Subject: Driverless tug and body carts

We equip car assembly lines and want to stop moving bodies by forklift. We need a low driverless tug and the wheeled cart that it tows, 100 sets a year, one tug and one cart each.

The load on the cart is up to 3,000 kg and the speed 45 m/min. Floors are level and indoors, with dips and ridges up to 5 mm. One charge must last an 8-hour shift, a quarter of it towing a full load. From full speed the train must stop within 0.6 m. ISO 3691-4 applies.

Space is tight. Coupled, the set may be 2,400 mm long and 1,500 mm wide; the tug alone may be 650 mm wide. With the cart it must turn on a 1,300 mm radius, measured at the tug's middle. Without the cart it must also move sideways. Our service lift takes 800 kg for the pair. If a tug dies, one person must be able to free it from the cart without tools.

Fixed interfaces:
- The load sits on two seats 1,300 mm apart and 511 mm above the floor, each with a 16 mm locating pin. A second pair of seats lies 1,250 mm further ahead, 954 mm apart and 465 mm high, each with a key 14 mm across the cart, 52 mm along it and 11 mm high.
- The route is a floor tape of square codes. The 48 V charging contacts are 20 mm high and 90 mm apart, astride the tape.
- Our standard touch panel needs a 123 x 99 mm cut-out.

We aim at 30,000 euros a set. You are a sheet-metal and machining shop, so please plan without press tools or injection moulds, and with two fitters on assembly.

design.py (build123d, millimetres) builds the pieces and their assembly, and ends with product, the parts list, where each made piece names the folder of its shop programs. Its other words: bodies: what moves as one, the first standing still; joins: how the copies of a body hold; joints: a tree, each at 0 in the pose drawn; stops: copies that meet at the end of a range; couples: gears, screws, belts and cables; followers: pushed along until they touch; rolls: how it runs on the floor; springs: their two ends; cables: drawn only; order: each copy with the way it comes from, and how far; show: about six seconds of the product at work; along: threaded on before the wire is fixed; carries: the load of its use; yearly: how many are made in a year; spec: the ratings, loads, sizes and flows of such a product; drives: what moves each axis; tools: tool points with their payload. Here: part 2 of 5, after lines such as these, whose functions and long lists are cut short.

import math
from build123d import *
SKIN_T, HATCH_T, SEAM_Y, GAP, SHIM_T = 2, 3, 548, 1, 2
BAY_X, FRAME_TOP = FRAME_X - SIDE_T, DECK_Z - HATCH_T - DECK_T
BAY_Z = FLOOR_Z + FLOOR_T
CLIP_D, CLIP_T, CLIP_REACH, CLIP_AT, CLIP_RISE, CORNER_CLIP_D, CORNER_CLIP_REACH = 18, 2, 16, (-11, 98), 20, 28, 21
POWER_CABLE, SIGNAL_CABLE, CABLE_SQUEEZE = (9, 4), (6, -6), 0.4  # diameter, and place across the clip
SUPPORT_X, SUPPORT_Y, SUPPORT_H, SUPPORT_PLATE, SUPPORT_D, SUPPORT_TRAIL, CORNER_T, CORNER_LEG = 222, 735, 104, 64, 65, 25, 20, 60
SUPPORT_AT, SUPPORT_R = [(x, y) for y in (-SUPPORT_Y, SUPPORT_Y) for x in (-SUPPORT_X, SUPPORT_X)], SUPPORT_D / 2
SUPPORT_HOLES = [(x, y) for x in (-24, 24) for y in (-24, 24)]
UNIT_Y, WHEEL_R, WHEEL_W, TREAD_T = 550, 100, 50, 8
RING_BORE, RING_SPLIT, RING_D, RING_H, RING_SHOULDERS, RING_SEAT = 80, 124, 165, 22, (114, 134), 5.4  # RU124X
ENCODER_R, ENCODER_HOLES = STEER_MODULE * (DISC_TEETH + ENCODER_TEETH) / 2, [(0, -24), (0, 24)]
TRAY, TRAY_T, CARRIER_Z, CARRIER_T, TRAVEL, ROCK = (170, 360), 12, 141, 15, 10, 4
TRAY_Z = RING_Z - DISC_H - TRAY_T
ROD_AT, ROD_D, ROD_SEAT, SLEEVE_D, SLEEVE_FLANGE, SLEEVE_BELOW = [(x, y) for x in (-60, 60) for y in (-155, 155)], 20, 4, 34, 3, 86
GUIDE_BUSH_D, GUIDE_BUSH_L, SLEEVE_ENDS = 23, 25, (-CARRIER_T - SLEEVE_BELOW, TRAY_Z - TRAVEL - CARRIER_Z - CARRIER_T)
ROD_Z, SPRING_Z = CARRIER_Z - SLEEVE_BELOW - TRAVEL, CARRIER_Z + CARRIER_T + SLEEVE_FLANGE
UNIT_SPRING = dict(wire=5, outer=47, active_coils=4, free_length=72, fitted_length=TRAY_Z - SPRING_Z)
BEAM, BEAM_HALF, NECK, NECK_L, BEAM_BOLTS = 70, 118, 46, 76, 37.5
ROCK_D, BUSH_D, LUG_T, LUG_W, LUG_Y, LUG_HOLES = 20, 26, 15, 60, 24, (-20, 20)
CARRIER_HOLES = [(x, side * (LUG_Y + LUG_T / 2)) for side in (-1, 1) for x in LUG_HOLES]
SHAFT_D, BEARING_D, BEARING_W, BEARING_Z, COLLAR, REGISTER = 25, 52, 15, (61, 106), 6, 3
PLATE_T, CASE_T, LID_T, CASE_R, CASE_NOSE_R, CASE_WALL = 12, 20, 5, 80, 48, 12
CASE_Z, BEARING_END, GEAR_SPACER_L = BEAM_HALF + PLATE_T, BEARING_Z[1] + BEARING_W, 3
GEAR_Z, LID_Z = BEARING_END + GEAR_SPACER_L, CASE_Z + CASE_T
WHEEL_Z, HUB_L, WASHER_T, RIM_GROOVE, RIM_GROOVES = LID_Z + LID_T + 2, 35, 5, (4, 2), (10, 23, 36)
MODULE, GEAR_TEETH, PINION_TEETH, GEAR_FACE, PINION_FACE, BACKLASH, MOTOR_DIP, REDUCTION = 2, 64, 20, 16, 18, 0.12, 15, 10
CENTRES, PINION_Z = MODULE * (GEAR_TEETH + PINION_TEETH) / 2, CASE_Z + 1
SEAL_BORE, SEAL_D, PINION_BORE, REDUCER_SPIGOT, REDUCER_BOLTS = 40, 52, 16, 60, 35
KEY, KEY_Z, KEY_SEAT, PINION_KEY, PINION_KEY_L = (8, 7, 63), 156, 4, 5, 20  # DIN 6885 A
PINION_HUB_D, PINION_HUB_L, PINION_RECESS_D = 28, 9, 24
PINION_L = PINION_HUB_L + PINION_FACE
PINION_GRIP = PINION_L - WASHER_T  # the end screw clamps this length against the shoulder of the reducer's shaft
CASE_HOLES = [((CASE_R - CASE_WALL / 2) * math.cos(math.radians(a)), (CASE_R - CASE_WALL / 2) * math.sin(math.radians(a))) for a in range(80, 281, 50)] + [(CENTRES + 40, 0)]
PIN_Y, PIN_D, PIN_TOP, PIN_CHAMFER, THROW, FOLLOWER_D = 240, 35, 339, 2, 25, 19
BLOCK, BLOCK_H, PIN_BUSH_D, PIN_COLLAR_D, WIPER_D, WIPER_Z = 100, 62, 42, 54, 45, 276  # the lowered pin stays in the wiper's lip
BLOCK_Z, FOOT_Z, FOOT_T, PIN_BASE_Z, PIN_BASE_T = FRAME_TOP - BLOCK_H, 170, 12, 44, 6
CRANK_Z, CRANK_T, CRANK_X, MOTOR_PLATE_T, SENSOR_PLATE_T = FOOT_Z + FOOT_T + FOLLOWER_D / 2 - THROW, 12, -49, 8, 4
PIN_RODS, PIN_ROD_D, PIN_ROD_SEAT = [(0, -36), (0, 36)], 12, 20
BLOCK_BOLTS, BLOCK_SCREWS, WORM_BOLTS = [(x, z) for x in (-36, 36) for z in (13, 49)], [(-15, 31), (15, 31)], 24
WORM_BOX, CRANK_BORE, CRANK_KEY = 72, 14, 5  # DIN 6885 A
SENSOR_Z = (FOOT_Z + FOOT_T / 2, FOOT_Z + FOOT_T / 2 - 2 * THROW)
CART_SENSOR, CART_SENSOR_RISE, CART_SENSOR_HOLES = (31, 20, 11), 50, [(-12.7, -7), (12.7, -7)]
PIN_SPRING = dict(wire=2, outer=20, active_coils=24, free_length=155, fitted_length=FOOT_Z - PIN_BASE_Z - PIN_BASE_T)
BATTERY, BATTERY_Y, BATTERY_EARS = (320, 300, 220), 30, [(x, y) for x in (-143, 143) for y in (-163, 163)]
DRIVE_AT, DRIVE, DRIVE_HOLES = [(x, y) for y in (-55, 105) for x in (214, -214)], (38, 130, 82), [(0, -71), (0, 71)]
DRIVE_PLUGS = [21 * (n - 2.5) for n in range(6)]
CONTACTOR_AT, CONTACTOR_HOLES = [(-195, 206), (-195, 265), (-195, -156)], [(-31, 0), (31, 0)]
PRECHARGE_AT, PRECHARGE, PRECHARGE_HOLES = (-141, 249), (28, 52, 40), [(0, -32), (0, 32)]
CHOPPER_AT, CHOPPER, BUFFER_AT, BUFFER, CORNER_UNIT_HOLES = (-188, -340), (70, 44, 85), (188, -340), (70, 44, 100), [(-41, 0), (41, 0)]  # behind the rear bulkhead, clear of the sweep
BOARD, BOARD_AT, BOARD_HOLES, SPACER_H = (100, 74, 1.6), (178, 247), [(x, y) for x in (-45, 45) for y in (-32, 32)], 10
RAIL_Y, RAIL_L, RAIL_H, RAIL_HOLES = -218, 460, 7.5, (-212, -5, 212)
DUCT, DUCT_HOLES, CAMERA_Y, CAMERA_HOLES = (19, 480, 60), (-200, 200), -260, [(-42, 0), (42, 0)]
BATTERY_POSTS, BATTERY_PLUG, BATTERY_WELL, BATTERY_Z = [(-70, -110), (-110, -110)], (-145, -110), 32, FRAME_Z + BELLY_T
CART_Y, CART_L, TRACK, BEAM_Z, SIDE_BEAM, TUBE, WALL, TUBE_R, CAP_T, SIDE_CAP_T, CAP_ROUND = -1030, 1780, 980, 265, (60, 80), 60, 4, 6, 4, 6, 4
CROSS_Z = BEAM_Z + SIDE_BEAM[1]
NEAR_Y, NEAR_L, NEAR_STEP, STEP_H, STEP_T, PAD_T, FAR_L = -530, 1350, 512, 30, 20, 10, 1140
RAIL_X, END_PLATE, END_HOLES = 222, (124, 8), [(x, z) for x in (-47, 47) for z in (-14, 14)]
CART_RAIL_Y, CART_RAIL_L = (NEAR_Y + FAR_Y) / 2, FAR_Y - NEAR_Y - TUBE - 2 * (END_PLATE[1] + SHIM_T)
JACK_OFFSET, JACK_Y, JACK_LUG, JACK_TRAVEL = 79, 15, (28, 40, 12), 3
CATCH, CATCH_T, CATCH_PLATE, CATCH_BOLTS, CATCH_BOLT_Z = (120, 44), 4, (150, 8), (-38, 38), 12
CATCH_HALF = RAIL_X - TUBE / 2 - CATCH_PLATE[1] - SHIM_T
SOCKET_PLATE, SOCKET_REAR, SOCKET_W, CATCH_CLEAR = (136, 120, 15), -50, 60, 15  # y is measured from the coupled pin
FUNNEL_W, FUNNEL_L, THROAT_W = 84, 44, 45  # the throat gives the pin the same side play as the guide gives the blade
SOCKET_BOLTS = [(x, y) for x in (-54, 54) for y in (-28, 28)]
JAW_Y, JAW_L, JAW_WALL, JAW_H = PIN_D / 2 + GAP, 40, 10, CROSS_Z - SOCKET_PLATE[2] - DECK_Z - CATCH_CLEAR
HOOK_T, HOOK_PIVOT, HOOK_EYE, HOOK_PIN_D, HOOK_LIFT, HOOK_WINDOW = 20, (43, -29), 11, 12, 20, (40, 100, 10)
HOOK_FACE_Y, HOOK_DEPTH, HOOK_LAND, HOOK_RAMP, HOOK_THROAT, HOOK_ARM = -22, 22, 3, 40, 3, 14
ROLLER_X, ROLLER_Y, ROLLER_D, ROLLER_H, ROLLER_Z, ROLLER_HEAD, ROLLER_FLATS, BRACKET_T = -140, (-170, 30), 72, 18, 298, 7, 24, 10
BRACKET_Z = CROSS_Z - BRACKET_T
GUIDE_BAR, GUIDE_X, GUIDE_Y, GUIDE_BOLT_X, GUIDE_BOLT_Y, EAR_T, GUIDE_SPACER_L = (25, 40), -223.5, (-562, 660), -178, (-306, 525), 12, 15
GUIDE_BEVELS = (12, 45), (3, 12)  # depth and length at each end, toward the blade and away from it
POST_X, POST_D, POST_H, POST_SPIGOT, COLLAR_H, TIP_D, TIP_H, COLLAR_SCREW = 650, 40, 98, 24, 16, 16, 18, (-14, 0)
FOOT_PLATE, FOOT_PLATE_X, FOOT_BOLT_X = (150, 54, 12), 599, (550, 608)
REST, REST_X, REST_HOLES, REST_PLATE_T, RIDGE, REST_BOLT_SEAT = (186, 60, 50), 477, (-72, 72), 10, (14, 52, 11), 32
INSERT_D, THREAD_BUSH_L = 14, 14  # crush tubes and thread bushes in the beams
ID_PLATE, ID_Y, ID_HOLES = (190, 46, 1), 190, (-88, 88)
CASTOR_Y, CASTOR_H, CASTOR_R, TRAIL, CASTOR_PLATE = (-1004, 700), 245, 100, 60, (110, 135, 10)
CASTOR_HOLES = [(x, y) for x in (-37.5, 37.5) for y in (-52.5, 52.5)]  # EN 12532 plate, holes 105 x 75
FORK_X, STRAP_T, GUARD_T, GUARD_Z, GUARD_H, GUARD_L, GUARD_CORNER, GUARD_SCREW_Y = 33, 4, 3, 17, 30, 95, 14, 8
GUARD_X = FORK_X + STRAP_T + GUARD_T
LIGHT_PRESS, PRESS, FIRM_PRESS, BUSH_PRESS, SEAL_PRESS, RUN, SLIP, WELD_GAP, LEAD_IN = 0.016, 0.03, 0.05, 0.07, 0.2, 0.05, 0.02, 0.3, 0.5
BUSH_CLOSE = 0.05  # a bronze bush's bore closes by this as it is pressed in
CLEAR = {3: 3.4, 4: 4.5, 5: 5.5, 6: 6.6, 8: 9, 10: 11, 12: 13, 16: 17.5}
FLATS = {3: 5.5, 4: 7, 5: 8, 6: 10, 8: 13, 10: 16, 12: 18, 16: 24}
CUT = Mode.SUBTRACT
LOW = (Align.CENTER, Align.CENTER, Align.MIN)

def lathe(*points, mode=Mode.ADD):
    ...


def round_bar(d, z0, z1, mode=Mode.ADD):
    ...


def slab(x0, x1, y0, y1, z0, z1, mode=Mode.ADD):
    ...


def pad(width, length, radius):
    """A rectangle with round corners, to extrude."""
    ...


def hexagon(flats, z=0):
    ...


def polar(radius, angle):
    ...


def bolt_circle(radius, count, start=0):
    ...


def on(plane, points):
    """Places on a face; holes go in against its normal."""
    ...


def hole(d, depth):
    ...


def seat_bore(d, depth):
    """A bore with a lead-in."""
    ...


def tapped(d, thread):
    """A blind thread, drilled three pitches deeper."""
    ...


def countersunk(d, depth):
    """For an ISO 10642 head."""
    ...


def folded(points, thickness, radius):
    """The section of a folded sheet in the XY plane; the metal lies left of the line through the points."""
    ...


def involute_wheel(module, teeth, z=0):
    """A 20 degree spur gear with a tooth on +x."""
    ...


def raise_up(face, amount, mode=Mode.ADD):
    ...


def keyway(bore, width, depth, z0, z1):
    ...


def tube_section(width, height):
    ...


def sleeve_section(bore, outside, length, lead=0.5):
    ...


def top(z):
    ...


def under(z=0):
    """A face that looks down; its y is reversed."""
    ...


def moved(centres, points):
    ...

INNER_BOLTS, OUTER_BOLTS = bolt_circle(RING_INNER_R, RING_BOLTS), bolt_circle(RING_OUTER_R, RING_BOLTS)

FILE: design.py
def make_carrier():
    with BuildPart() as carrier:
        with BuildSketch():
            RectangleRounded(*TRAY, 25)
            with Locations(*ROD_AT):  # eyes round the sleeves
                Circle(SLEEVE_D / 2 + 14)
            with Locations((0, -TRAY[1] / 2), (0, TRAY[1] / 2)):  # motor cables
                RectangleRounded(52, 110, 12, mode=CUT)
        extrude(amount=CARRIER_T)
        with on(top(CARRIER_T), ROD_AT):
            seat_bore(SLEEVE_D, CARRIER_T)
        with on(top(CARRIER_T), CARRIER_HOLES):
            hole(CLEAR[8], CARRIER_T)
        with on(top(CARRIER_T), [(side * (CLIP_AT[0] + CLIP_REACH), side * CLIP_AT[1]) for side in (-1, 1)]):
            hole(5, CARRIER_T)
    return carrier.part


def make_guide_rod():
    length, r = TRAY_Z + ROD_SEAT - ROD_Z, (ROD_D - RUN) / 2
    with BuildPart() as rod:
        lathe((0, 0), (r - 1, 0), (r, 1), (r, length - LEAD_IN), (r - LEAD_IN, length), (0, length))
        with Locations(top(length)):
            tapped(12, 25)
        with Locations(under()):
            tapped(10, 23)
    return rod.part


def make_guide_sleeve():
    """It reaches down toward the floor, so that traction doesn't cock it. Its upper end is the bump stop, its lower end the droop stop; the flange seats the spring."""
    (lower, upper), bore, seat, body, flange = SLEEVE_ENDS, GUIDE_BUSH_D / 2, (SLEEVE_D + FIRM_PRESS) / 2, SLEEVE_D / 2 - 1, (UNIT_SPRING["outer"] + 1) / 2
    with BuildPart() as sleeve:
        lathe((bore + 0.5, lower), (body - 1, lower), (body, lower + 1), (body, -CARRIER_T - 3), (seat, -CARRIER_T), (seat, 0), (flange, 0), (flange, SLEEVE_FLANGE), (body, SLEEVE_FLANGE),
              (body, upper - 1), (body - 1, upper), (bore + 0.5, upper), (bore, upper - 0.5), (bore, lower + 0.5))
    return sleeve.part


def make_guide_bush():
    with BuildPart() as bush:
        lathe(*sleeve_section(ROD_D + BUSH_CLOSE, GUIDE_BUSH_D + BUSH_PRESS, GUIDE_BUSH_L, 0.3))
    return bush.part


def coil(wire, outer, fitted_length, **_):
    round_bar(outer, 0, fitted_length)
    round_bar(outer - 2 * wire, 0, fitted_length, CUT)


def make_suspension_spring():
    with BuildPart() as spring:
        coil(**UNIT_SPRING)
    return spring.part


def make_end_washer():
    with BuildPart() as washer:
        round_bar(36, 0, WASHER_T)
        round_bar(CLEAR[10], 0, WASHER_T, CUT)
    return washer.part


def make_rocker_lug(stock=0):
    height = CARRIER_Z - WHEEL_R + stock
    with BuildPart() as lug:
        with BuildSketch():
            Circle(LUG_W / 2)
            Rectangle(LUG_W, height, align=(Align.CENTER, Align.MIN))
            Circle(ROCK_D / 2, mode=CUT)
        extrude(amount=LUG_T)
        with on(Plane((0, height, LUG_T / 2), (1, 0, 0), (0, 1, 0)), [(x, 0) for x in LUG_HOLES]):
            tapped(8, 17)
        with on(Plane.XZ.offset(LUG_W / 2), [(0, LUG_T / 2)]):
            hole(6, LUG_W / 2)
    return lug.part


def make_rocker_pin():
    half, r = LUG_Y + LUG_T, (ROCK_D - RUN) / 2
    with BuildPart() as pin:
        lathe((0, -half), (r - 1, -half), (r, 1 - half), (r, half - 1), (r - 1, half), (0, half))
    return pin.part


def make_rocker_bush():
    with BuildPart() as bush:
        lathe(*sleeve_section(ROCK_D + BUSH_CLOSE, BUSH_D + BUSH_PRESS, 2 * LUG_Y - 0.2))
    return bush.part


# ======== Drive unit: axle and gear trains. z runs outward along the axle, x toward the motor
def make_axle_beam():
    with BuildPart() as beam:
        Box(BEAM, BEAM, 2 * BEAM_HALF)
        with Locations((-BEAM / 2, 0, 0), (BEAM / 2, 0, 0)):
            Box(BEAM - NECK, BEAM, NECK_L, mode=CUT)
        with Locations(Plane.YZ.offset(NECK / 2)):
            seat_bore(BUSH_D, NECK)
        for end in (top(BEAM_HALF), under(-BEAM_HALF)):
            with Locations(end):
                seat, r = BEARING_Z[0] - BEAM_HALF, BEARING_D / 2
                lathe((0, 0), (r + 0.5, 0), (r, -0.5), (r, seat), (r - 4, seat), (r - 4, seat - COLLAR - 2), (0, seat - COLLAR - 2), mode=CUT)
            with on(end, bolt_circle(BEAM_BOLTS, 4, 45)):
                tapped(8, 21)
    return beam.part


def gearcase_outline(r, nose_r):
    """Two circles, on the axle and on the pinion, and their tangents."""
    touch = math.degrees(math.acos((r - nose_r) / CENTRES))
    a, b = Vector(*polar(r, touch)), Vector(CENTRES, 0) + Vector(*polar(nose_r, touch))
    c, d = Vector(b.X, -b.Y), Vector(a.X, -a.Y)
    return Face(Wire([Edge.make_three_point_arc(a, (-r, 0), d), Edge.make_line(d, c), Edge.make_three_point_arc(c, (CENTRES + nose_r, 0), b), Edge.make_line(b, a)]))


AXLE_HOLES, REDUCER_HOLES = bolt_circle(BEAM_BOLTS, 4, 45 + MOTOR_DIP), moved([(CENTRES, 0)], bolt_circle(REDUCER_BOLTS, 4, 45 + MOTOR_DIP))


def make_gear_plate():
    with BuildPart() as plate:
        raise_up(gearcase_outline(CASE_R, CASE_NOSE_R), PLATE_T)
        for x, passage, seat in ((0, SEAL_BORE, BEARING_D), (CENTRES, MODULE * (PINION_TEETH + 2), REDUCER_SPIGOT)):
            with on(under(), [(x, 0)]):
                hole(passage + 4, PLATE_T)
                seat_bore(seat, REGISTER)
        with on(top(PLATE_T), AXLE_HOLES):
            countersunk(8, PLATE_T)
        with on(top(PLATE_T), REDUCER_HOLES):
            countersunk(6, PLATE_T)
        with on(top(PLATE_T), CASE_HOLES):
            hole(5, PLATE_T)
    return plate.part


def make_gear_case():
    with BuildPart() as case:
        raise_up(gearcase_outline(CASE_R, CASE_NOSE_R), CASE_T)
        raise_up(gearcase_outline(CASE_R - CASE_WALL, 30), CASE_T, CUT)
        with on(top(CASE_T), CASE_HOLES):
            hole(CLEAR[5], CASE_T)
    return case.part


def make_gear_lid():
    with BuildPart() as lid:
        raise_up(gearcase_outline(CASE_R, CASE_NOSE_R), LID_T)
        with Locations(top(LID_T)):
            seat_bore(SEAL_D, LID_T)
        with on(top(LID_T), CASE_HOLES):
            countersunk(5, LID_T)
    return lid.part


def make_wheel_shaft():
    """z = 0 is the collar's face."""
    seats, length, r, free = BEARING_END - BEARING_Z[0], WHEEL_Z + HUB_L - 1 - BEARING_Z[0], (SHAFT_D + LIGHT_PRESS) / 2, (SHAFT_D - SLIP) / 2
    with BuildPart() as shaft:
        lathe((0, -COLLAR), (15.5, -COLLAR), (16, 0.5 - COLLAR), (16, 0), (r, 0), (r, seats - 1), (free, seats), (free, length - 1), (free - 1, length), (0, length))
        with BuildSketch(Plane.YZ.offset(SHAFT_D / 2 - KEY_SEAT)):
            with Locations((0, KEY_Z - BEARING_Z[0])):
                SlotOverall(KEY[2], KEY[0], rotation=90)
        extrude(amount=KEY[1], mode=CUT)
        with Locations(top(length)):
            tapped(10, 22)
    return shaft.part


def make_inner_spacer():
    with BuildPart() as spacer:
        lathe(*sleeve_section(SHAFT_D + 0.2, 32, BEARING_Z[1] - BEARING_Z[0] - BEARING_W))
    return spacer.part


def make_outer_spacer():
    with BuildPart() as spacer:
        lathe(*sleeve_section(45, BEARING_D - 0.2, BEARING_Z[1] - BEARING_Z[0] - BEARING_W))
    return spacer.part


def make_gear_spacer():
    """It keeps the gear's hub off the bearing's outer ring."""
    with BuildPart() as spacer:
        round_bar(32, 0, GEAR_SPACER_L)
        round_bar(SHAFT_D + 0.2, 0, GEAR_SPACER_L, CUT)
    return spacer.part


GEAR_TEETH_Z = PINION_Z + 1 - GEAR_Z


def make_wheel_gear():
    length, bore, land = WHEEL_Z - GEAR_Z, SHAFT_D / 2, SEAL_BORE / 2
    with BuildPart() as gear:
        raise_up(involute_wheel(MODULE, GEAR_TEETH, GEAR_TEETH_Z), GEAR_FACE)
        lathe((0, 0), (land - 1, 0), (land, 1), (land, length - 1), (land - 1, length), (0, length))
        lathe((0, 0), (bore + 0.5, 0), (bore, 0.5), (bore, length - 0.5), (bore + 0.5, length), (0, length), mode=CUT)
        keyway(SHAFT_D, KEY[0], 3.3, 0, length)
    return gear.part


def make_pinion():
    """z = 0 bears on the shaft's shoulder; washer and screw lie sunk in the other end."""
    bore, hub, recess = PINION_BORE / 2, PINION_HUB_D / 2, PINION_RECESS_D / 2
    with BuildPart() as pinion:
        raise_up(involute_wheel(MODULE, PINION_TEETH, PINION_HUB_L), PINION_FACE)
        lathe((0, 0), (hub - LEAD_IN, 0), (hub, LEAD_IN), (hub, PINION_HUB_L), (0, PINION_HUB_L))
        lathe((0, 0), (bore + LEAD_IN, 0), (bore, LEAD_IN), (bore, PINION_GRIP), (recess, PINION_GRIP), (recess, PINION_L - LEAD_IN), (recess + LEAD_IN, PINION_L), (0, PINION_L), mode=CUT)
        keyway(PINION_BORE, PINION_KEY, 2.3, 0, PINION_GRIP)
    return pinion.part


def make_pinion_washer():
    with BuildPart() as washer:
        round_bar(PINION_RECESS_D - GAP, 0, WASHER_T)
        with Locations(top(WASHER_T)):
            countersunk(5, WASHER_T)
    return washer.part


def rim_grooves(mode):
    width, depth = RIM_GROOVE
    rim = WHEEL_R - TREAD_T
    for z in RIM_GROOVES:
        lathe((rim - depth, z), (rim, z), (rim, z + width), (rim - depth, z + width), mode=mode)


def make_wheel_hub():
    """The rim is grooved, left bare, blasted and primed for the tread."""
    bore, rim = SHAFT_D / 2, WHEEL_R - TREAD_T
    with BuildPart() as hub:
        lathe((bore + 0.5, 0), (rim, 0), (rim, WHEEL_W), (rim - 12, WHEEL_W), (rim - 20, HUB_L), (bore + 0.5, HUB_L), (bore, HUB_L - 0.5), (bore, 0.5))
        rim_grooves(CUT)
        keyway(SHAFT_D, KEY[0], 3.3, 0, HUB_L)
    return hub.part


def make_tread():
    with BuildPart() as tread:
        lathe((WHEEL_R - TREAD_T, 0), (WHEEL_R - 4, 0), (WHEEL_R - 0.3, 3), (WHEEL_R, WHEEL_W / 2), (WHEEL_R - 0.3, WHEEL_W - 3), (WHEEL_R - 4, WHEEL_W), (WHEEL_R - TREAD_T, WHEEL_W))
        rim_grooves(Mode.ADD)
    return tread.part


# ======== Tow pin module
def make_tow_pin():
    length, r = PIN_TOP - FOOT_Z - FOOT_T, (PIN_D - RUN) / 2
    with BuildPart() as pin:
        lathe((0, 0), (r - 1, 0), (r, 1), (r, length - PIN_CHAMFER), (r - PIN_CHAMFER, length), (0, length))
        with Locations(under()):
            tapped(10, 21)
    return pin.part


def make_pin_block():
    with BuildPart() as block:
        Box(BLOCK, BLOCK, BLOCK_H, align=LOW)
        with Locations(top(BLOCK_H)):
            seat_bore(PIN_BUSH_D, BLOCK_H)
        with on(under(), PIN_RODS):
            hole(CLEAR[6], BLOCK_H)
            hole(PIN_ROD_D, PIN_ROD_SEAT)
        with on(Plane((0, BLOCK / 2, 0), (-1, 0, 0), (0, 1, 0)), BLOCK_BOLTS):
            tapped(10, 18)
        for way in (-1, 1):
            with on(Plane((way * BLOCK / 2, 0, 0), (0, way, 0), (way, 0, 0)), BLOCK_SCREWS):
                tapped(6, 14)
    return block.part


def make_pin_bush():
    """z = 0 is the face of its collar."""
    bore, seat, floor = (PIN_D + BUSH_CLOSE) / 2, (PIN_BUSH_D + BUSH_PRESS) / 2, WIPER_Z - FRAME_TOP
    with BuildPart() as bush:
        lathe((bore + 0.5, -BLOCK_H), (seat - 1, -BLOCK_H), (seat, 1 - BLOCK_H), (seat, 0), (PIN_COLLAR_D / 2, 0), (PIN_COLLAR_D / 2, floor + 5), (WIPER_D / 2, floor + 5), (WIPER_D / 2, floor), (bore, floor), (bore, 0.5 - BLOCK_H))
    return bush.part


def make_pin_foot():
    with BuildPart() as foot:
        with BuildSketch():
            with Locations((4, 0)):
                RectangleRounded(80, 94, 6)
        extrude(amount=FOOT_T)
        with Locations(under()):
            countersunk(10, FOOT_T)
        with on(top(FOOT_T), PIN_RODS):
            hole(PIN_ROD_D + 0.5, FOOT_T)
    return foot.part


def make_spring_rod():
    length, r = BLOCK_Z + PIN_ROD_SEAT - PIN_BASE_Z - PIN_BASE_T, (PIN_ROD_D - RUN) / 2
    with BuildPart() as rod:
        lathe((0, 0), (r - 0.5, 0), (r, 0.5), (r, length - 0.5), (r - 0.5, length), (0, length))
        with Locations(top(length), under()):
            tapped(6, 15)
    return rod.part


def make_spring_bar():
    with BuildPart() as bar:
        raise_up(pad(26, 96, 8), PIN_BASE_T)
        with on(under(), PIN_RODS):
            countersunk(6, PIN_BASE_T)
    return bar.part


def make_pin_spring():
    with BuildPart() as spring:
        coil(**PIN_SPRING)
    return spring.part


def make_crank(keyed=True):
    with BuildPart() as crank:
        with BuildSketch():
            with Locations((0, THROW / 2 - 2)):
                SlotCenterToCenter(THROW - 4, 32, rotation=90)
        extrude(amount=CRANK_T)
        with Locations((0, 0, CRANK_T)):
            hole(CRANK_BORE, CRANK_T)
        if keyed:
            keyway(CRANK_BORE, CRANK_KEY, 2.3, 0, CRANK_T)
        with Locations((0, THROW, CRANK_T)):
            hole(8, CRANK_T)
        with on(Plane.XZ.offset(16), [(0, CRANK_T / 2)]):
            hole(5, 16)
    return crank.part


def make_motor_plate():
    """The origin lies on the crank's axis."""
    rise = BLOCK_Z - CRANK_Z
    with BuildPart() as plate:
        with BuildSketch():
            with Locations((0, -34)):
                RectangleRounded(68, rise + BLOCK_H + 20, 8, align=(Align.CENTER, Align.MIN))
            Circle(11, mode=CUT)
        extrude(amount=MOTOR_PLATE_T)
        with on(top(MOTOR_PLATE_T), bolt_circle(WORM_BOLTS, 3, 90)):
            countersunk(5, MOTOR_PLATE_T)
        with on(top(MOTOR_PLATE_T), moved([(0, rise)], BLOCK_SCREWS)):
            hole(CLEAR[6], MOTOR_PLATE_T)
    return plate.part


def make_sensor_plate():
    """y = 0 is level with the block's underside."""
    drop = BLOCK_Z - SENSOR_Z[1] + 15
    with BuildPart() as plate:
        with BuildSketch():
            with Locations((0, -drop)):
                RectangleRounded(50, drop + BLOCK_H - 2, 6, align=(Align.CENTER, Align.MIN))
            with Locations(*BLOCK_SCREWS):
                Circle(CLEAR[6] / 2, mode=CUT)
        extrude(amount=SENSOR_PLATE_T)
        with on(top(SENSOR_PLATE_T), [(0, z - BLOCK_Z) for z in SENSOR_Z]):  # M12 x 1
            hole(12, SENSOR_PLATE_T)
        with on(top(SENSOR_PLATE_T), moved([(0, CART_SENSOR_RISE)], CART_SENSOR_HOLES)):
            hole(3, SENSOR_PLATE_T)
    return plate.part


def make_interface_board():
    with BuildPart() as board:
        Box(*BOARD, align=LOW)
        with on(top(BOARD[2]), BOARD_HOLES):
            hole(3.2, BOARD[2])
    return board.part


# ======== Cart
def make_side_beam():
    half = CART_L / 2 - SIDE_CAP_T
    with BuildPart() as beam:
        extrude(Plane.XZ * tube_section(*SIDE_BEAM), half, both=True)
        with on(Plane.YZ.offset(SIDE_BEAM[0] / 2), [(ID_Y - CART_L / 2 + y, 0) for y in ID_HOLES]):
            hole(4, WALL)
    return beam.part


def make_side_cap():
    with BuildPart() as cap:
        raise_up(pad(*SIDE_BEAM, TUBE_R), SIDE_CAP_T)
        fillet(edges().group_by(Axis.Z)[-1], CAP_ROUND)
    return cap.part


def make_far_cap():
    with BuildPart() as cap:
        raise_up(pad(TUBE, TUBE, TUBE_R), CAP_T)
    return cap.part


def make_near_cap():
    with BuildPart() as cap:
        with BuildSketch():
            Rectangle(TUBE, STEP_H, align=(Align.CENTER, Align.MIN))
            fillet(vertices().group_by(Axis.Y)[0], TUBE_R)
        extrude(amount=CAP_T)
    return cap.part


def make_step_cap():
    with BuildPart() as cap:
        with BuildSketch():
            Rectangle(TUBE, TUBE - STEP_H - PAD_T, align=(Align.CENTER, Align.MAX))
            fillet(vertices().group_by(Axis.Y)[-1], TUBE_R)
        extrude(amount=STEP_T)  # it leads the post's moment into the tube's top wall
    return cap.part


RAIL_BOLTS = moved([(-RAIL_X, 0), (RAIL_X, 0)], END_HOLES)


def make_near_beam():
    with BuildPart() as beam:
        extrude(Plane.YZ * tube_section(TUBE, TUBE), NEAR_L / 2 - CAP_T, both=True)
        with Locations(Rot(0, 0, 0), Rot(0, 0, 180)):
            slab(NEAR_STEP - STEP_T, NEAR_L / 2, -TUBE, TUBE, STEP_H - TUBE / 2, TUBE, CUT)
        with on(Plane((0, TUBE / 2, 0), (-1, 0, 0), (0, 1, 0)), RAIL_BOLTS):
            hole(INSERT_D + 0.2, WALL)
    return beam.part


def make_far_beam():
    with BuildPart() as beam:
        extrude(Plane.YZ * tube_section(TUBE, TUBE), FAR_L / 2 - CAP_T, both=True)
        with on(Plane.XZ.offset(TUBE / 2), RAIL_BOLTS):
            hole(INSERT_D + 0.2, WALL)
        with on(top(TUBE / 2), [(x + dx, 0) for x in (-REST_X, REST_X) for dx in REST_HOLES]):
            hole(INSERT_D + 0.2, TUBE)
    return beam.part


def make_crush_tube():
    with BuildPart() as tube:
        round_bar(INSERT_D, 0, TUBE)
        round_bar(CLEAR[8], 0, TUBE, CUT)
    return tube.part


def make_thread_bush():
    """The chamfer takes the weld, which is dressed flush."""
    r = INSERT_D / 2
    with BuildPart() as bush:
        lathe((0, -THREAD_BUSH_L), (r, -THREAD_BUSH_L), (r, -2), (r - 2, 0), (0, 0))
        hole(8, THREAD_BUSH_L)
    return bush.part


def make_post_pad():
    """x = 0 is the post's axis."""
    with BuildPart() as plate:
        slab(NEAR_STEP - STEP_T - POST_X, NEAR_L / 2 - POST_X, -TUBE / 2, TUBE / 2, 0, PAD_T)
        with on(top(PAD_T), [(x - POST_X, 0) for x in FOOT_BOLT_X]):
            hole(10, PAD_T)
    return plate.part


def make_gusset():
    with BuildPart() as gusset:
        with BuildSketch():
            Polygon((0, -105), (0, 105), (-48, 105), (-100, 50), (-100, -50), (-48, -105), align=None)
            fillet(vertices().filter_by(lambda v: v.X < 0), 10)
        extrude(amount=PAD_T)
    return gusset.part


def make_castor_spacer():
    with BuildPart() as spacer:
        raise_up(pad(SIDE_BEAM[0] - 2 * TUBE_R, 60, 3), BEAM_Z - CASTOR_H - CASTOR_PLATE[2])
    return spacer.part


def make_castor_plate():
    with BuildPart() as plate:
        raise_up(pad(*CASTOR_PLATE[:2], 10), CASTOR_PLATE[2])
        with on(top(CASTOR_PLATE[2]), CASTOR_HOLES):
            hole(CLEAR[8], CASTOR_PLATE[2])
    return plate.part


def make_jack_lug():
    """x = 0 lies on the beam."""
    with BuildPart() as lug:
        with BuildSketch():
            Rectangle(*JACK_LUG[:2], align=(Align.MAX, Align.CENTER))
            fillet(vertices().group_by(Axis.X)[0], 5)
        extrude(amount=JACK_LUG[2])
        with Locations((-JACK_Y, 0, JACK_LUG[2])):
            hole(8, JACK_LUG[2])
    return lug.part


def make_left_rail():
    with BuildPart() as rail:
        extrude(Plane.XZ * tube_section(TUBE, TUBE), CART_RAIL_L / 2, both=True)
        with on(Plane.YZ.offset(TUBE / 2), [(PIN_Y - CART_RAIL_Y + y, CATCH_BOLT_Z) for y in CATCH_BOLTS]):
            hole(INSERT_D + 0.2, WALL)
    return rail.part


def make_right_rail():
    with BuildPart() as rail:
        add(make_left_rail())
        mirror(about=Plane.YZ, mode=Mode.REPLACE)
    return rail.part


def make_rail_end_plate():
    with BuildPart() as plate:
        with BuildSketch():
            RectangleRounded(END_PLATE[0], TUBE, 4)
            with Locations(*END_HOLES):  # the jack screws set the rail across in these slots
                SlotCenterToCenter(2 * JACK_TRAVEL, CLEAR[8], mode=CUT)
        extrude(amount=END_PLATE[1])
    return plate.part


def make_rail_shim():
    with BuildPart() as shim:
        raise_up(pad(END_PLATE[0], TUBE, 4), SHIM_T)  # its thickness is picked to suit the frame as welded
        with on(top(SHIM_T), END_HOLES):
            hole(CLEAR[8], SHIM_T)
    return shim.part


def bracket(reach, width, bore):
    """A tongue under the left rail; the origin lies in its hole."""
    with BuildSketch() as tongue:
        Polygon((-reach, -width / 2), (width / 4, -width / 2), (width / 2 - 5, -width / 4), (width / 2 - 5, width / 4), (width / 4, width / 2), (-reach, width / 2), align=None)
        Circle(bore / 2, mode=CUT)
    return tongue.sketch


def make_roller_bracket():
    with BuildPart() as plate:
        raise_up(bracket(ROLLER_X - GUIDE_X + 20, 66, 20.3), BRACKET_T)
    return plate.part


def make_guide_tab():
    with BuildPart() as plate:
        raise_up(bracket(GUIDE_BOLT_X - GUIDE_X + 20, 44, CLEAR[10]), BRACKET_T)
    return plate.part


def make_guide_bar():
    """Its ends are bevelled to lead the blade in; +x faces the blade."""
    half, (width, height) = (GUIDE_Y[1] - GUIDE_Y[0]) / 2, GUIDE_BAR
    with BuildPart() as bar:
        extrude(Plane.XZ * pad(width, height, 3), half, both=True)
        with BuildSketch():
            for side, (depth, length) in zip((1, -1), GUIDE_BEVELS):
                for end in (1, -1):
                    corners = [(side * width / 2, end * (half - length)), (side * width / 2, end * half), (side * (width / 2 - depth), end * half)]
                    Polygon(*corners[::side * end], align=None)
        extrude(amount=height, both=True, mode=CUT)
    return bar.part


def make_guide_ear():
    with BuildPart() as ear:
        raise_up(bracket(GUIDE_BOLT_X - GUIDE_X - GUIDE_BAR[0] / 2, 44, 10), EAR_T)
    return ear.part


def make_roller():
    seat = (47 - LIGHT_PRESS) / 2  # for a 6204
    with BuildPart() as roller:
        lathe((seat, LEAD_IN), (seat + LEAD_IN, 0), (ROLLER_D / 2 - 1, 0), (ROLLER_D / 2, 1), (ROLLER_D / 2, ROLLER_H - 1), (ROLLER_D / 2 - 1, ROLLER_H), (20, ROLLER_H), (20, 16), (seat, 16))
    return roller.part


ROLLER_BEARING_Z, ROLLER_THREAD = ROLLER_Z + 2, (CROSS_Z - 1 - ROLLER_Z - 2, CROSS_Z + 26 - ROLLER_Z - 2)


def make_roller_pin(flats=True):
    start, end = ROLLER_THREAD
    with BuildPart() as pin:
        lathe((0, -ROLLER_HEAD), (13, -ROLLER_HEAD), (13.5, 0.5 - ROLLER_HEAD), (13.5, 0), (10, 0), (10, start - 1), (9, start), (6.5, start), (6.5, start + 4), (8, start + 4), (8, end - 1.5), (6.5, end), (2.3, end), (0, end - 4))
        if flats:  # a spanner holds the head while the nut is tightened
            with PolarLocations(0, 6):
                slab(ROLLER_FLATS / 2, ROLLER_FLATS, -8, 8, -ROLLER_HEAD, -1, CUT)
    return pin.part

def make_roller_spacer():
    with BuildPart() as spacer:
        lathe(*sleeve_section(20.2, 28, BRACKET_Z - ROLLER_BEARING_Z - 14))
    return spacer.part


def make_catch_channel(window=True):
    half, height = CATCH[0] / 2, CATCH[1]
    with BuildPart() as channel:
        extrude(Plane.YZ * folded([(-half, height), (-half, 0), (half, 0), (half, height)], CATCH_T, CATCH_T), CATCH_HALF, both=True)
        with on(top(CATCH_T), SOCKET_BOLTS):
            hole(CLEAR[8], CATCH_T)
        if window:  # the hook swings up through it, and its front edge is the hook's stop
            raise_up(pad(*HOOK_WINDOW), CATCH_T, CUT)
    return channel.part


def catch_end(thickness):
    raise_up(pad(CATCH_PLATE[0], TUBE, 5), thickness)
    with on(top(thickness), [(y, CATCH_BOLT_Z) for y in CATCH_BOLTS]):
        hole(CLEAR[8], thickness)


def make_catch_end_plate():
    with BuildPart() as plate:
        catch_end(CATCH_PLATE[1])
    return plate.part


def make_catch_shim():
    with BuildPart() as shim:
        catch_end(SHIM_T)  # its thickness is picked once the rails are set
    return shim.part


def make_socket_plate():
    """Its mouth is open to the rear and leads the raised pin to the jaw. Its throat keeps the pin on the hook's face and, with the guide, the cart's castors off the tug."""
    (width, length, thickness), side, slot = SOCKET_PLATE, THROAT_W / 2, HOOK_T / 2 + 2
    mouth = [(FUNNEL_W / 2, SOCKET_REAR), (side, SOCKET_REAR + FUNNEL_L), (side, JAW_Y), (slot, JAW_Y), (slot, HOOK_PIVOT[0] + HOOK_EYE + GAP)]
    with BuildPart() as plate:
        with BuildSketch():
            with Locations((0, SOCKET_REAR)):
                RectangleRounded(width, length, 8, align=(Align.CENTER, Align.MIN))
            Polygon(*mouth, *[(-x, y) for x, y in mouth[::-1]], align=None, mode=CUT)
            fillet(vertices().filter_by(lambda v: abs(v.X) < FUNNEL_W / 2 + GAP), 4)
        extrude(amount=thickness)
        with on(top(thickness), SOCKET_BOLTS):
            hole(8, thickness)
    return plate.part


def make_tow_socket():
    """The jaw that takes the pull, welded under the socket plate at z = 0. Its fork carries the hook, which rests on its wall."""
    with BuildPart() as socket:
        slab(-SOCKET_W / 2, SOCKET_W / 2, JAW_Y, JAW_Y + JAW_L, -JAW_H, 0)
        slab(-(HOOK_T + GAP) / 2, (HOOK_T + GAP) / 2, JAW_Y + JAW_WALL, JAW_Y + JAW_L, -JAW_H, 0, CUT)
        with on(Plane.YZ.offset(SOCKET_W / 2), [(HOOK_PIVOT[0], HOOK_PIVOT[1] + SOCKET_PLATE[2])]):
            hole(HOOK_PIN_D - PRESS, SOCKET_W)
    return socket.part


def make_catch_hook():
    """The passing pin lifts it by its ramp, and it falls in behind. It turns below its tooth, so that the braking cart draws it shut. x runs ahead, y up."""
    pivot, stop, crown = Vector(HOOK_PIVOT), Vector(HOOK_WINDOW[1] / 2, 0) - Vector(HOOK_PIVOT), HOOK_ARM - HOOK_THROAT
    lean = math.degrees(math.asin(HOOK_EYE / stop.length) - math.atan2(stop.X, stop.Y)) + HOOK_LIFT
    neck, back, heel = pivot - Vector(HOOK_EYE, 0), pivot + Vector(polar(HOOK_EYE, lean)), JAW_Y + 2.5
    toe = HOOK_FACE_Y - HOOK_LAND
    nose = toe - (HOOK_DEPTH - HOOK_THROAT) / math.tan(math.radians(HOOK_RAMP))
    with BuildPart() as hook:
        with BuildSketch():
            with BuildLine():
                ThreePointArc(neck, pivot - Vector(0, HOOK_EYE), back)
                Polyline(back, (back.X - (crown - back.Y) * math.tan(math.radians(lean)), crown), (nose, crown), (nose, -HOOK_THROAT), (toe, -HOOK_DEPTH), (HOOK_FACE_Y, -HOOK_DEPTH),
                         (HOOK_FACE_Y, -HOOK_THROAT), (heel, -HOOK_THROAT), (heel, -SOCKET_PLATE[2]), (neck.X, -SOCKET_PLATE[2]), neck)
            make_face()
            fillet(vertices().filter_by(lambda v: v.Y > -HOOK_THROAT - GAP), 3)
        extrude(amount=HOOK_T)
        with on(top(HOOK_T), [HOOK_PIVOT]):
            hole(HOOK_PIN_D + 0.2, HOOK_T)
    return hook.part


def make_foot_plate():
    """x = 0 is the post's axis."""
    with BuildPart() as plate:
        with BuildSketch():
            with Locations((FOOT_PLATE_X - POST_X, 0)):
                RectangleRounded(*FOOT_PLATE[:2], 3)
            Circle((POST_SPIGOT + WELD_GAP) / 2, mode=CUT)
        extrude(amount=FOOT_PLATE[2])
        with on(top(FOOT_PLATE[2]), [(x - POST_X, 0) for x in FOOT_BOLT_X]):
            hole(CLEAR[10], FOOT_PLATE[2])
    return plate.part


def make_post():
    """Its spigot ends short, which leaves room for the weld under the foot plate."""
    spigot, r, tip, depth, height = POST_SPIGOT / 2, POST_D / 2, (TIP_D - 0.1) / 2, FOOT_PLATE[2] - 5, POST_H + COLLAR_H
    with BuildPart() as post:
        lathe((0, -depth), (spigot - 1, -depth), (spigot, 1 - depth), (spigot, 0), (r, 0), (r, POST_H), (tip, POST_H), (tip, height + 6), (2.5, height + TIP_H), (0, height + TIP_H))
        with on(top(POST_H), [COLLAR_SCREW]):
            tapped(4, 11)
    return post.part


def make_post_collar():
    with BuildPart() as collar:
        lathe((TIP_D / 2, 0), (POST_D / 2, 0), (POST_D / 2, COLLAR_H - 1.5), (POST_D / 2 - 1.5, COLLAR_H), (TIP_D / 2, COLLAR_H))
        with on(top(COLLAR_H), [COLLAR_SCREW]):  # flush under the load
            countersunk(4, COLLAR_H)
    return collar.part


def make_rest_plate():
    with BuildPart() as plate:
        raise_up(pad(*REST[:2], 3), REST_PLATE_T)
        with on(top(REST_PLATE_T), [(x, 0) for x in REST_HOLES]):
            hole(CLEAR[8] + 1, REST_PLATE_T)
    return plate.part


def make_rest_block():
    with BuildPart() as block:
        raise_up(pad(*REST[:2], 4), REST[2])
        fillet(edges().group_by(Axis.Z)[-1], 3)
        with Locations((0, 0, REST[2])):
            Box(*RIDGE, align=LOW)
        with on(top(REST[2]), [(x, 0) for x in REST_HOLES]):
            hole(CLEAR[8], REST[2])
            hole(18, REST[2] - REST_BOLT_SEAT)
    return block.part


def make_number_plate():
    with BuildPart() as plate:
        raise_up(pad(*ID_PLATE[:2], 4), ID_PLATE[2])
        with on(top(ID_PLATE[2]), [(x, 0) for x in ID_HOLES]):
            hole(CLEAR[4], ID_PLATE[2])
    return plate.part


def make_guard_half():
    """Half of the hoop round a wheel; y = 0 lies under the axle."""
    side = [(GUARD_X, 0.5), (GUARD_X, GUARD_L - GUARD_CORNER), (GUARD_X - GUARD_CORNER, GUARD_L)]  # a closed hoop would lock on the brake's punch, so it is two halves
    with BuildPart() as guard:
        raise_up(folded(side + [(-a, b) for a, b in side[::-1]], GUARD_T, GUARD_T), GUARD_H)
        with on(Plane.YZ.offset(GUARD_X), [(GUARD_SCREW_Y, GUARD_H / 2)]):
            hole(CLEAR[4], 2 * GUARD_X)
    return guard.part


def make_guard_strap():
    """The origin lies on the axle."""
    drop = CASTOR_R - GUARD_Z
    with BuildPart() as strap:
        with BuildSketch():
            with Locations((0, -drop)):
                RectangleRounded(30, drop + 30, 3, align=(Align.CENTER, Align.MIN))
            Circle(6.2, mode=CUT)
            with Locations((0, -20), (0, 20)):  # spare holes
                Circle(3, mode=CUT)
        extrude(amount=STRAP_T)
        with on(top(STRAP_T), [(side * GUARD_SCREW_Y, GUARD_H / 2 - drop) for side in (-1, 1)]):
            hole(4, STRAP_T)
    return strap.part


# ======== Standard parts
def hex_socket(flats, z, depth):
    raise_up(hexagon(flats, z - depth), depth, CUT)


def shank(d, length, start=0):
    lathe((0, -length), (d / 2 - 0.5, -length), (d / 2, 0.5 - length), (d / 2, start), (0, start))


def hex_head(flats, z0, z1):
    corner = flats / math.sqrt(3)
    raise_up(hexagon(flats, z0), z1 - z0)
    lathe((flats / 2, z1), (corner + 0.1, z1 - 0.7 * (corner - flats / 2)), (corner + 0.1, z1), mode=CUT)


def cap_screw(d, length):
    r = {3: 5.5, 4: 7, 5: 8.5, 6: 10, 8: 13, 10: 16}[d] / 2
    with BuildPart() as screw:
        lathe((0, 0), (r, 0), (r, 0.9 * d), (r - 0.1 * d, d), (0, d))
        shank(d, length)
        hex_socket(0.8 * d, d, 0.55 * d)
    return screw.part


def button_screw(d, length):
    r, height = {4: 7.6, 5: 9.5, 6: 10.5}[d] / 2, 0.55 * d
    with BuildPart() as screw:
        lathe((0, 0), (r, 0), (r, 0.15 * height), (0.8 * r, 0.65 * height), (0.45 * r, height), (0, height))
        shank(d, length)
        hex_socket(0.55 * d, height, 0.6 * height)
    return screw.part


def sunk_screw(d, length):
    with BuildPart() as screw:
        lathe((0, 0), (1.12 * d, 0), (d / 2, -0.62 * d), (0, -0.62 * d))
        shank(d, length, -0.62 * d)
        hex_socket(0.62 * d, 0, 0.44 * d)
    return screw.part


def hex_bolt(d, length):
    with BuildPart() as bolt:
        hex_head(FLATS[d], 0, {8: 5.3, 10: 6.4, 12: 7.5}[d])
        shank(d, length)
    return bolt.part


def set_screw(d, length):
    with BuildPart() as screw:
        shank(d, length)
        hex_socket(d / 2, 0, 0.6 * d)
    return screw.part


def lock_nut(d):
    steel, height = {3: (2.4, 4), 4: (3.2, 5), 5: (4.7, 6.2), 8: (6.8, 9.2), 12: (10.8, 14.4), 16: (14.8, 19.6)}[d]
    with BuildPart() as nut:
        hex_head(FLATS[d], 0, steel)
        lathe((0, steel), (0.47 * FLATS[d], steel), (0.4 * FLATS[d], height), (0, height))
        round_bar(d, 0, height, CUT)
    return nut.part


def thin_nut(d, flats, height):
    with BuildPart() as nut:
        hex_head(flats, 0, height)
        round_bar(d, 0, height, CUT)
    return nut.part


def ring(bore, outside, height):
    with BuildPart() as part:
        round_bar(outside, 0, height)
        round_bar(bore, 0, height, CUT)
    return part.part


def dowel_pin(d, length):
    with BuildPart() as dowel:
        lathe((0, 0), (0.4 * d, 0), (d / 2, 0.1 * d), (d / 2, length - 0.1 * d), (0.4 * d, length), (0, length))
    return dowel.part


def make_wheel_key():
    with BuildPart() as key:
        with BuildSketch(Plane.YZ):
            SlotOverall(KEY[2], KEY[0], rotation=90)
        extrude(amount=KEY[1])
    return key.part


def hexagon_spacer(d, height, stud, bore):
    with BuildPart() as spacer:
        raise_up(hexagon(FLATS[d]), height)
        shank(d, stud)
        round_bar(d, height - bore, height, CUT)
    return spacer.part


def cable_clip(bore, reach, held=()):
    """The cables run along y; the foot points to +x. held: the cables that a slit rubber insert grips."""
    outside = bore + 2 * CLIP_T
    with BuildPart() as clip:
        with BuildSketch(Plane.XZ):
            Rectangle(reach + 6, CLIP_T, align=Align.MIN)
            with Locations((0, outside / 2)):
                Circle(outside / 2)
                for d, across in [(d - CABLE_SQUEEZE, across) for d, across in held] or [(bore, 0)]:
                    with Locations((across, 0)):
                        Circle(d / 2, mode=CUT)
        extrude(amount=6, both=True)
        with on(top(CLIP_T), [(reach, 0)]):
            hole(CLEAR[5], CLIP_T)
    return clip.part


# ======== Bought units of the drives. The gearmotor's origin lies on its mounting face
MOTOR, REDUCER_END, STATOR_END, BRAKE_END, MOTOR_END, POWER_PLUG, SIGNAL_PLUG, PLUG_X = 80, -78, -163, -203, -230, -125, -216, 62


def motor_frame(z0, z1):
    raise_up(top(z0) * pad(MOTOR, MOTOR, 10), z1 - z0)


def make_reducer():
    with BuildPart() as case:
        motor_frame(REDUCER_END, -48)
        round_bar(MOTOR, -48, 0)
        round_bar(REDUCER_SPIGOT, 0, REGISTER)
        lathe((0, REDUCER_END), (8, REDUCER_END), (8, -58), (29, -58), (29, -18), (11.1, -18), (11.1, REGISTER), (0, REGISTER), mode=CUT)
        with on(top(0), bolt_circle(REDUCER_BOLTS, 4, 45)):
            hole(6, 16)
    return case.part


OUTPUT_SHOULDER = PINION_Z - PINION_HUB_L - BEAM_HALF
OUTPUT_END, OUTPUT_THREAD = OUTPUT_SHOULDER + PINION_GRIP - 0.5, 12.5


def make_reducer_output():
    """A 16 h7 shaft with its key and a DIN 332 DR M5 centre thread."""
    seat = (PINION_BORE - SLIP / 2) / 2
    with BuildPart() as output:
        lathe((0, -40), (28, -40), (28, -18.2), (11, -18.2), (11, OUTPUT_SHOULDER), (seat, OUTPUT_SHOULDER), (seat, OUTPUT_END - LEAD_IN), (seat - LEAD_IN, OUTPUT_END), (0, OUTPUT_END))
        slab(0, PINION_BORE / 2 + 2, -PINION_KEY / 2, PINION_KEY / 2, OUTPUT_END - GAP - PINION_KEY_L, OUTPUT_END - GAP)
        with Locations(top(OUTPUT_END)):
            tapped(5, OUTPUT_THREAD)
    return output.part


def make_motor_stator():
    with BuildPart() as stator:
        motor_frame(STATOR_END, REDUCER_END)
        slab(MOTOR / 2, PLUG_X, -14, 14, POWER_PLUG - 13, POWER_PLUG + 13)
        round_bar(15.2, STATOR_END, REDUCER_END, CUT)
        round_bar(43, STATOR_END + 9, REDUCER_END - 9, CUT)
    return stator.part


def make_motor_rotor():
    with BuildPart() as rotor:
        round_bar(15, BRAKE_END - 12, -58)
        round_bar(42, STATOR_END + 9.2, REDUCER_END - 9.2)
        round_bar(12, -58, -40.5)  # sun wheel
    return rotor.part


def make_motor_brake():
    with BuildPart() as brake:
        motor_frame(BRAKE_END, STATOR_END)
        round_bar(15.2, BRAKE_END, STATOR_END, CUT)
    return brake.part


def make_motor_encoder():
    with BuildPart() as cap:
        motor_frame(MOTOR_END, BRAKE_END)
        slab(MOTOR / 2, PLUG_X, -9, 9, SIGNAL_PLUG - 9, SIGNAL_PLUG + 9)
        round_bar(15.2, BRAKE_END - 13, BRAKE_END, CUT)
    return cap.part


def make_inner_race():
    with BuildPart() as race:
        lathe(*sleeve_section(RING_BORE, RING_SPLIT - 0.1, RING_H))
        with on(top(RING_H), INNER_BOLTS):
            hole(5, RING_H)
    return race.part


def make_outer_race():
    with BuildPart() as race:
        lathe(*sleeve_section(RING_SPLIT + 0.1, RING_D, RING_H))
        with on(under(), OUTER_BOLTS):
            hole(CLEAR[5], RING_H)
            hole(9.5, RING_SEAT)
    return race.part


def make_steering_encoder():
    with BuildPart() as case:
        round_bar(36, -30.5, 0)
        with BuildSketch():
            Circle(21)
            SlotOverall(58, 16, rotation=90)
        extrude(amount=3)
        slab(-9, 9, -9, 9, 3, 11)
        round_bar(6.1, -30.5, -10, CUT)
        with on(top(3), ENCODER_HOLES):
            hole(CLEAR[3], 3)
    return case.part


def make_encoder_shaft():
    with BuildPart() as shaft:
        round_bar(6, -45, -10.1)
        slab(2.5, 3, -3, 3, -45, -32, CUT)  # flat for the set screw
    return shaft.part


def make_support_plate():
    with BuildPart() as plate:
        raise_up(top(-4) * pad(SUPPORT_PLATE, SUPPORT_PLATE, 8), 4)
        lathe((0, -4), (23, -4), (23, -15), (10, -15), (10, -21.1), (14, -21.1), (14, -25), (0, -25))
        with on(top(0), SUPPORT_HOLES):
            hole(CLEAR[6], 4)
    return plate.part


def make_support_fork():
    """The origin lies on the floor under the swivel."""
    crown = SUPPORT_H - 21
    with BuildPart() as fork:
        round_bar(54, crown, crown + 6)
        with BuildSketch(Plane.YZ.offset(15), Plane.YZ.offset(-18)):
            Polygon((-19, crown), (SUPPORT_TRAIL - 11, SUPPORT_R - 7), (SUPPORT_TRAIL + 11, SUPPORT_R - 11), (SUPPORT_TRAIL + 13, SUPPORT_R + 9), (19, crown), align=None)
        extrude(amount=3)
        with Locations(Plane.YZ.shift_origin((0, SUPPORT_TRAIL, SUPPORT_R))):
            round_bar(12, -18, 18)
        round_bar(20.1, crown, crown + 6, CUT)
    return fork.part


def make_support_wheel():
    with BuildPart() as wheel:
        lathe((6.05, -14.8), (12, -14.8), (12, -14), (SUPPORT_R - 3, -14), (SUPPORT_R, -11), (SUPPORT_R, 11), (SUPPORT_R - 3, 14), (12, 14), (12, 14.8), (6.05, 14.8))
    return wheel.part


def make_pin_motor():
    with BuildPart() as case:
        raise_up(top(-60) * pad(WORM_BOX, WORM_BOX, 8), 60)
        with Locations(Plane.XZ.shift_origin((6, 0, -30))):
            round_bar(58, 30, 125)
        lathe((0, 0), (7.05, 0), (7.05, -22), (20.2, -22), (20.2, -38), (0, -38), mode=CUT)
        with on(top(0), bolt_circle(WORM_BOLTS, 3, 90)):
            hole(5, 11)
    return case.part


def make_pin_motor_shaft():
    r = CRANK_BORE / 2
    with BuildPart() as shaft:
        lathe((0, -37.9), (20, -37.9), (20, -22.1), (r, -22.1), (r, 20), (0, 20))
        slab(0, r + 2, -CRANK_KEY / 2, CRANK_KEY / 2, 6, 19)  # key
        slab(-r, r, -r, 0.5 - r, 8, 20, CUT)
    return shaft.part


def make_cam_follower():
    with BuildPart() as follower:
        lathe((0, 0), (6.5, 0), (6.5, 1), (FOLLOWER_D / 2, 1), (FOLLOWER_D / 2, 12), (0, 12))
        shank(8, 11)
        hex_socket(4, 12, 4)
    return follower.part


def make_pin_wiper():
    seat = (WIPER_D + SEAL_PRESS) / 2
    with BuildPart() as wiper:
        lathe((PIN_D / 2 + 1, 0), (seat, 0), (seat, 6), (PIN_D / 2 + 1, 10), (PIN_D / 2, 10), (PIN_D / 2, 7))
    return wiper.part


def make_proximity_switch():
    with BuildPart() as switch:
        round_bar(12, 0, 40)
    return switch.part


def make_cart_sensor():
    """It looks along +y."""
    with BuildPart() as sensor:
        raise_up(pad(*CART_SENSOR[:2], 2), CART_SENSOR[2])
        with on(top(CART_SENSOR[2]), CART_SENSOR_HOLES):
            hole(3.2, CART_SENSOR[2])
    return sensor.part


# ======== Bought electrics
def foot_flange(width, length, holes, thickness=3):
    raise_up(pad(width, length, 3), thickness)
    with on(top(thickness), holes):
        hole(CLEAR[4], thickness)


def make_battery():
    ear, well = BAY_Z - BATTERY_Z, BATTERY[2] - BATTERY_WELL
    with BuildPart() as battery:
        raise_up(pad(*BATTERY[:2], 6), BATTERY[2])
        slab(-BATTERY[0] / 2, -45, -BATTERY[1] / 2, -85, well, BATTERY[2], CUT)  # well for the posts and the data plug
        with Locations(*BATTERY_EARS):
            slab(-11, 11, -13, 13, ear, ear + 4)
            round_bar(CLEAR[8], ear, ear + 4, CUT)
        with Locations(*BATTERY_POSTS):
            round_bar(20, well, BATTERY[2] - 3)
        with Locations(BATTERY_PLUG):
            round_bar(12, well, well + 5)
        with Locations((-60, 0), (60, 0)):  # grips
            slab(-12, 12, -45, 45, BATTERY[2] - 20, BATTERY[2], CUT)
    return battery.part


def make_servo_drive():
    width, length, height = DRIVE
    with BuildPart() as drive:
        foot_flange(width, length + 24, DRIVE_HOLES)
        slab(-width / 2, width / 2, -length / 2, length / 2, 3, height - 8)
        with Locations(*[(0, y) for y in DRIVE_PLUGS]):
            slab(-8, 8, -9, 9, height - 8, height)
        with Locations(*[(width / 2, y) for y in range(-55, 56, 10)]):  # cooling fins
            slab(-8, 0, -3, 3, 3, height - 8, CUT)
    return drive.part


def make_contactor():
    with BuildPart() as contactor:
        foot_flange(74, 24, CONTACTOR_HOLES)
        round_bar(46, 0, 54)
        with Locations((-10, 0), (10, 0)):
            round_bar(14, 54, 62)
    return contactor.part


def make_precharge_module():
    with BuildPart() as module:
        foot_flange(PRECHARGE[0], PRECHARGE[1] + 24, PRECHARGE_HOLES)
        Box(*PRECHARGE, align=LOW)
    return module.part


def make_brake_chopper():
    width, length, height = CHOPPER
    with BuildPart() as chopper:
        foot_flange(width + 22, 24, CORNER_UNIT_HOLES)
        Box(*CHOPPER, align=LOW)
        with Locations(*[(x, -length / 2) for x in range(-25, 26, 10)]):  # cooling fins
            slab(-3, 3, 0, 10, 3, height, CUT)
    return chopper.part


def make_buffer_battery():
    with BuildPart() as battery:
        foot_flange(BUFFER[0] + 22, 24, CORNER_UNIT_HOLES)
        raise_up(pad(*BUFFER[:2], 4), BUFFER[2])
    return battery.part


def make_mounting_rail():
    """EN 60715, 35 x 7.5."""
    with BuildPart() as rail:
        slab(-RAIL_L / 2, RAIL_L / 2, -13.5, 13.5, 0, RAIL_H)
        slab(-RAIL_L / 2, RAIL_L / 2, -17.5, 17.5, RAIL_H - 1, RAIL_H)
        slab(-RAIL_L / 2, RAIL_L / 2, -12.5, 12.5, 1, RAIL_H, CUT)
        with on(top(1), [(x, 0) for x in RAIL_HOLES]):
            hole(CLEAR[4], 1)
    return rail.part


def rail_unit(x, width, length, height):
    """A housing with a terminal strip along two edges, and catches for the rail."""
    with BuildPart() as unit:
        slab(-width / 2, width / 2, -length / 2, length / 2, RAIL_H, RAIL_H + height)
        slab(-width / 2, width / 2, -length / 5, length / 5, RAIL_H + height, RAIL_H + height + 4)
        with Locations(Rot(0, 0, 0), Rot(0, 0, 180)):
            slab(-width / 2, width / 2, 17.5, 19, 3, RAIL_H)
            slab(-width / 2, width / 2, 17, 17.5, 4.5, RAIL_H - 1)
    return unit.part


def make_cable_duct():
    width, length, height = DUCT
    with BuildPart() as duct:
        slab(-width / 2, width / 2, -length / 2, length / 2, 0, height)
        slab(1.5 - width / 2, width / 2 - 1.5, -length / 2, length / 2, 2, height, CUT)
        with Locations(*[(0, y) for y in range(-220, 221, 40)]):
            slab(-width, width, -4, 4, 15, height, CUT)
        with on(top(2), [(0, y) for y in DUCT_HOLES]):
            hole(CLEAR[4], 2)
    return duct.part


def make_code_camera():
    with BuildPart() as camera:
        foot_flange(98, 40, CAMERA_HOLES)
        raise_up(pad(70, 70, 6), 45)
        lathe((0, 45), (24, 45), (12, 41), (0, 41), mode=CUT)
    return camera.part
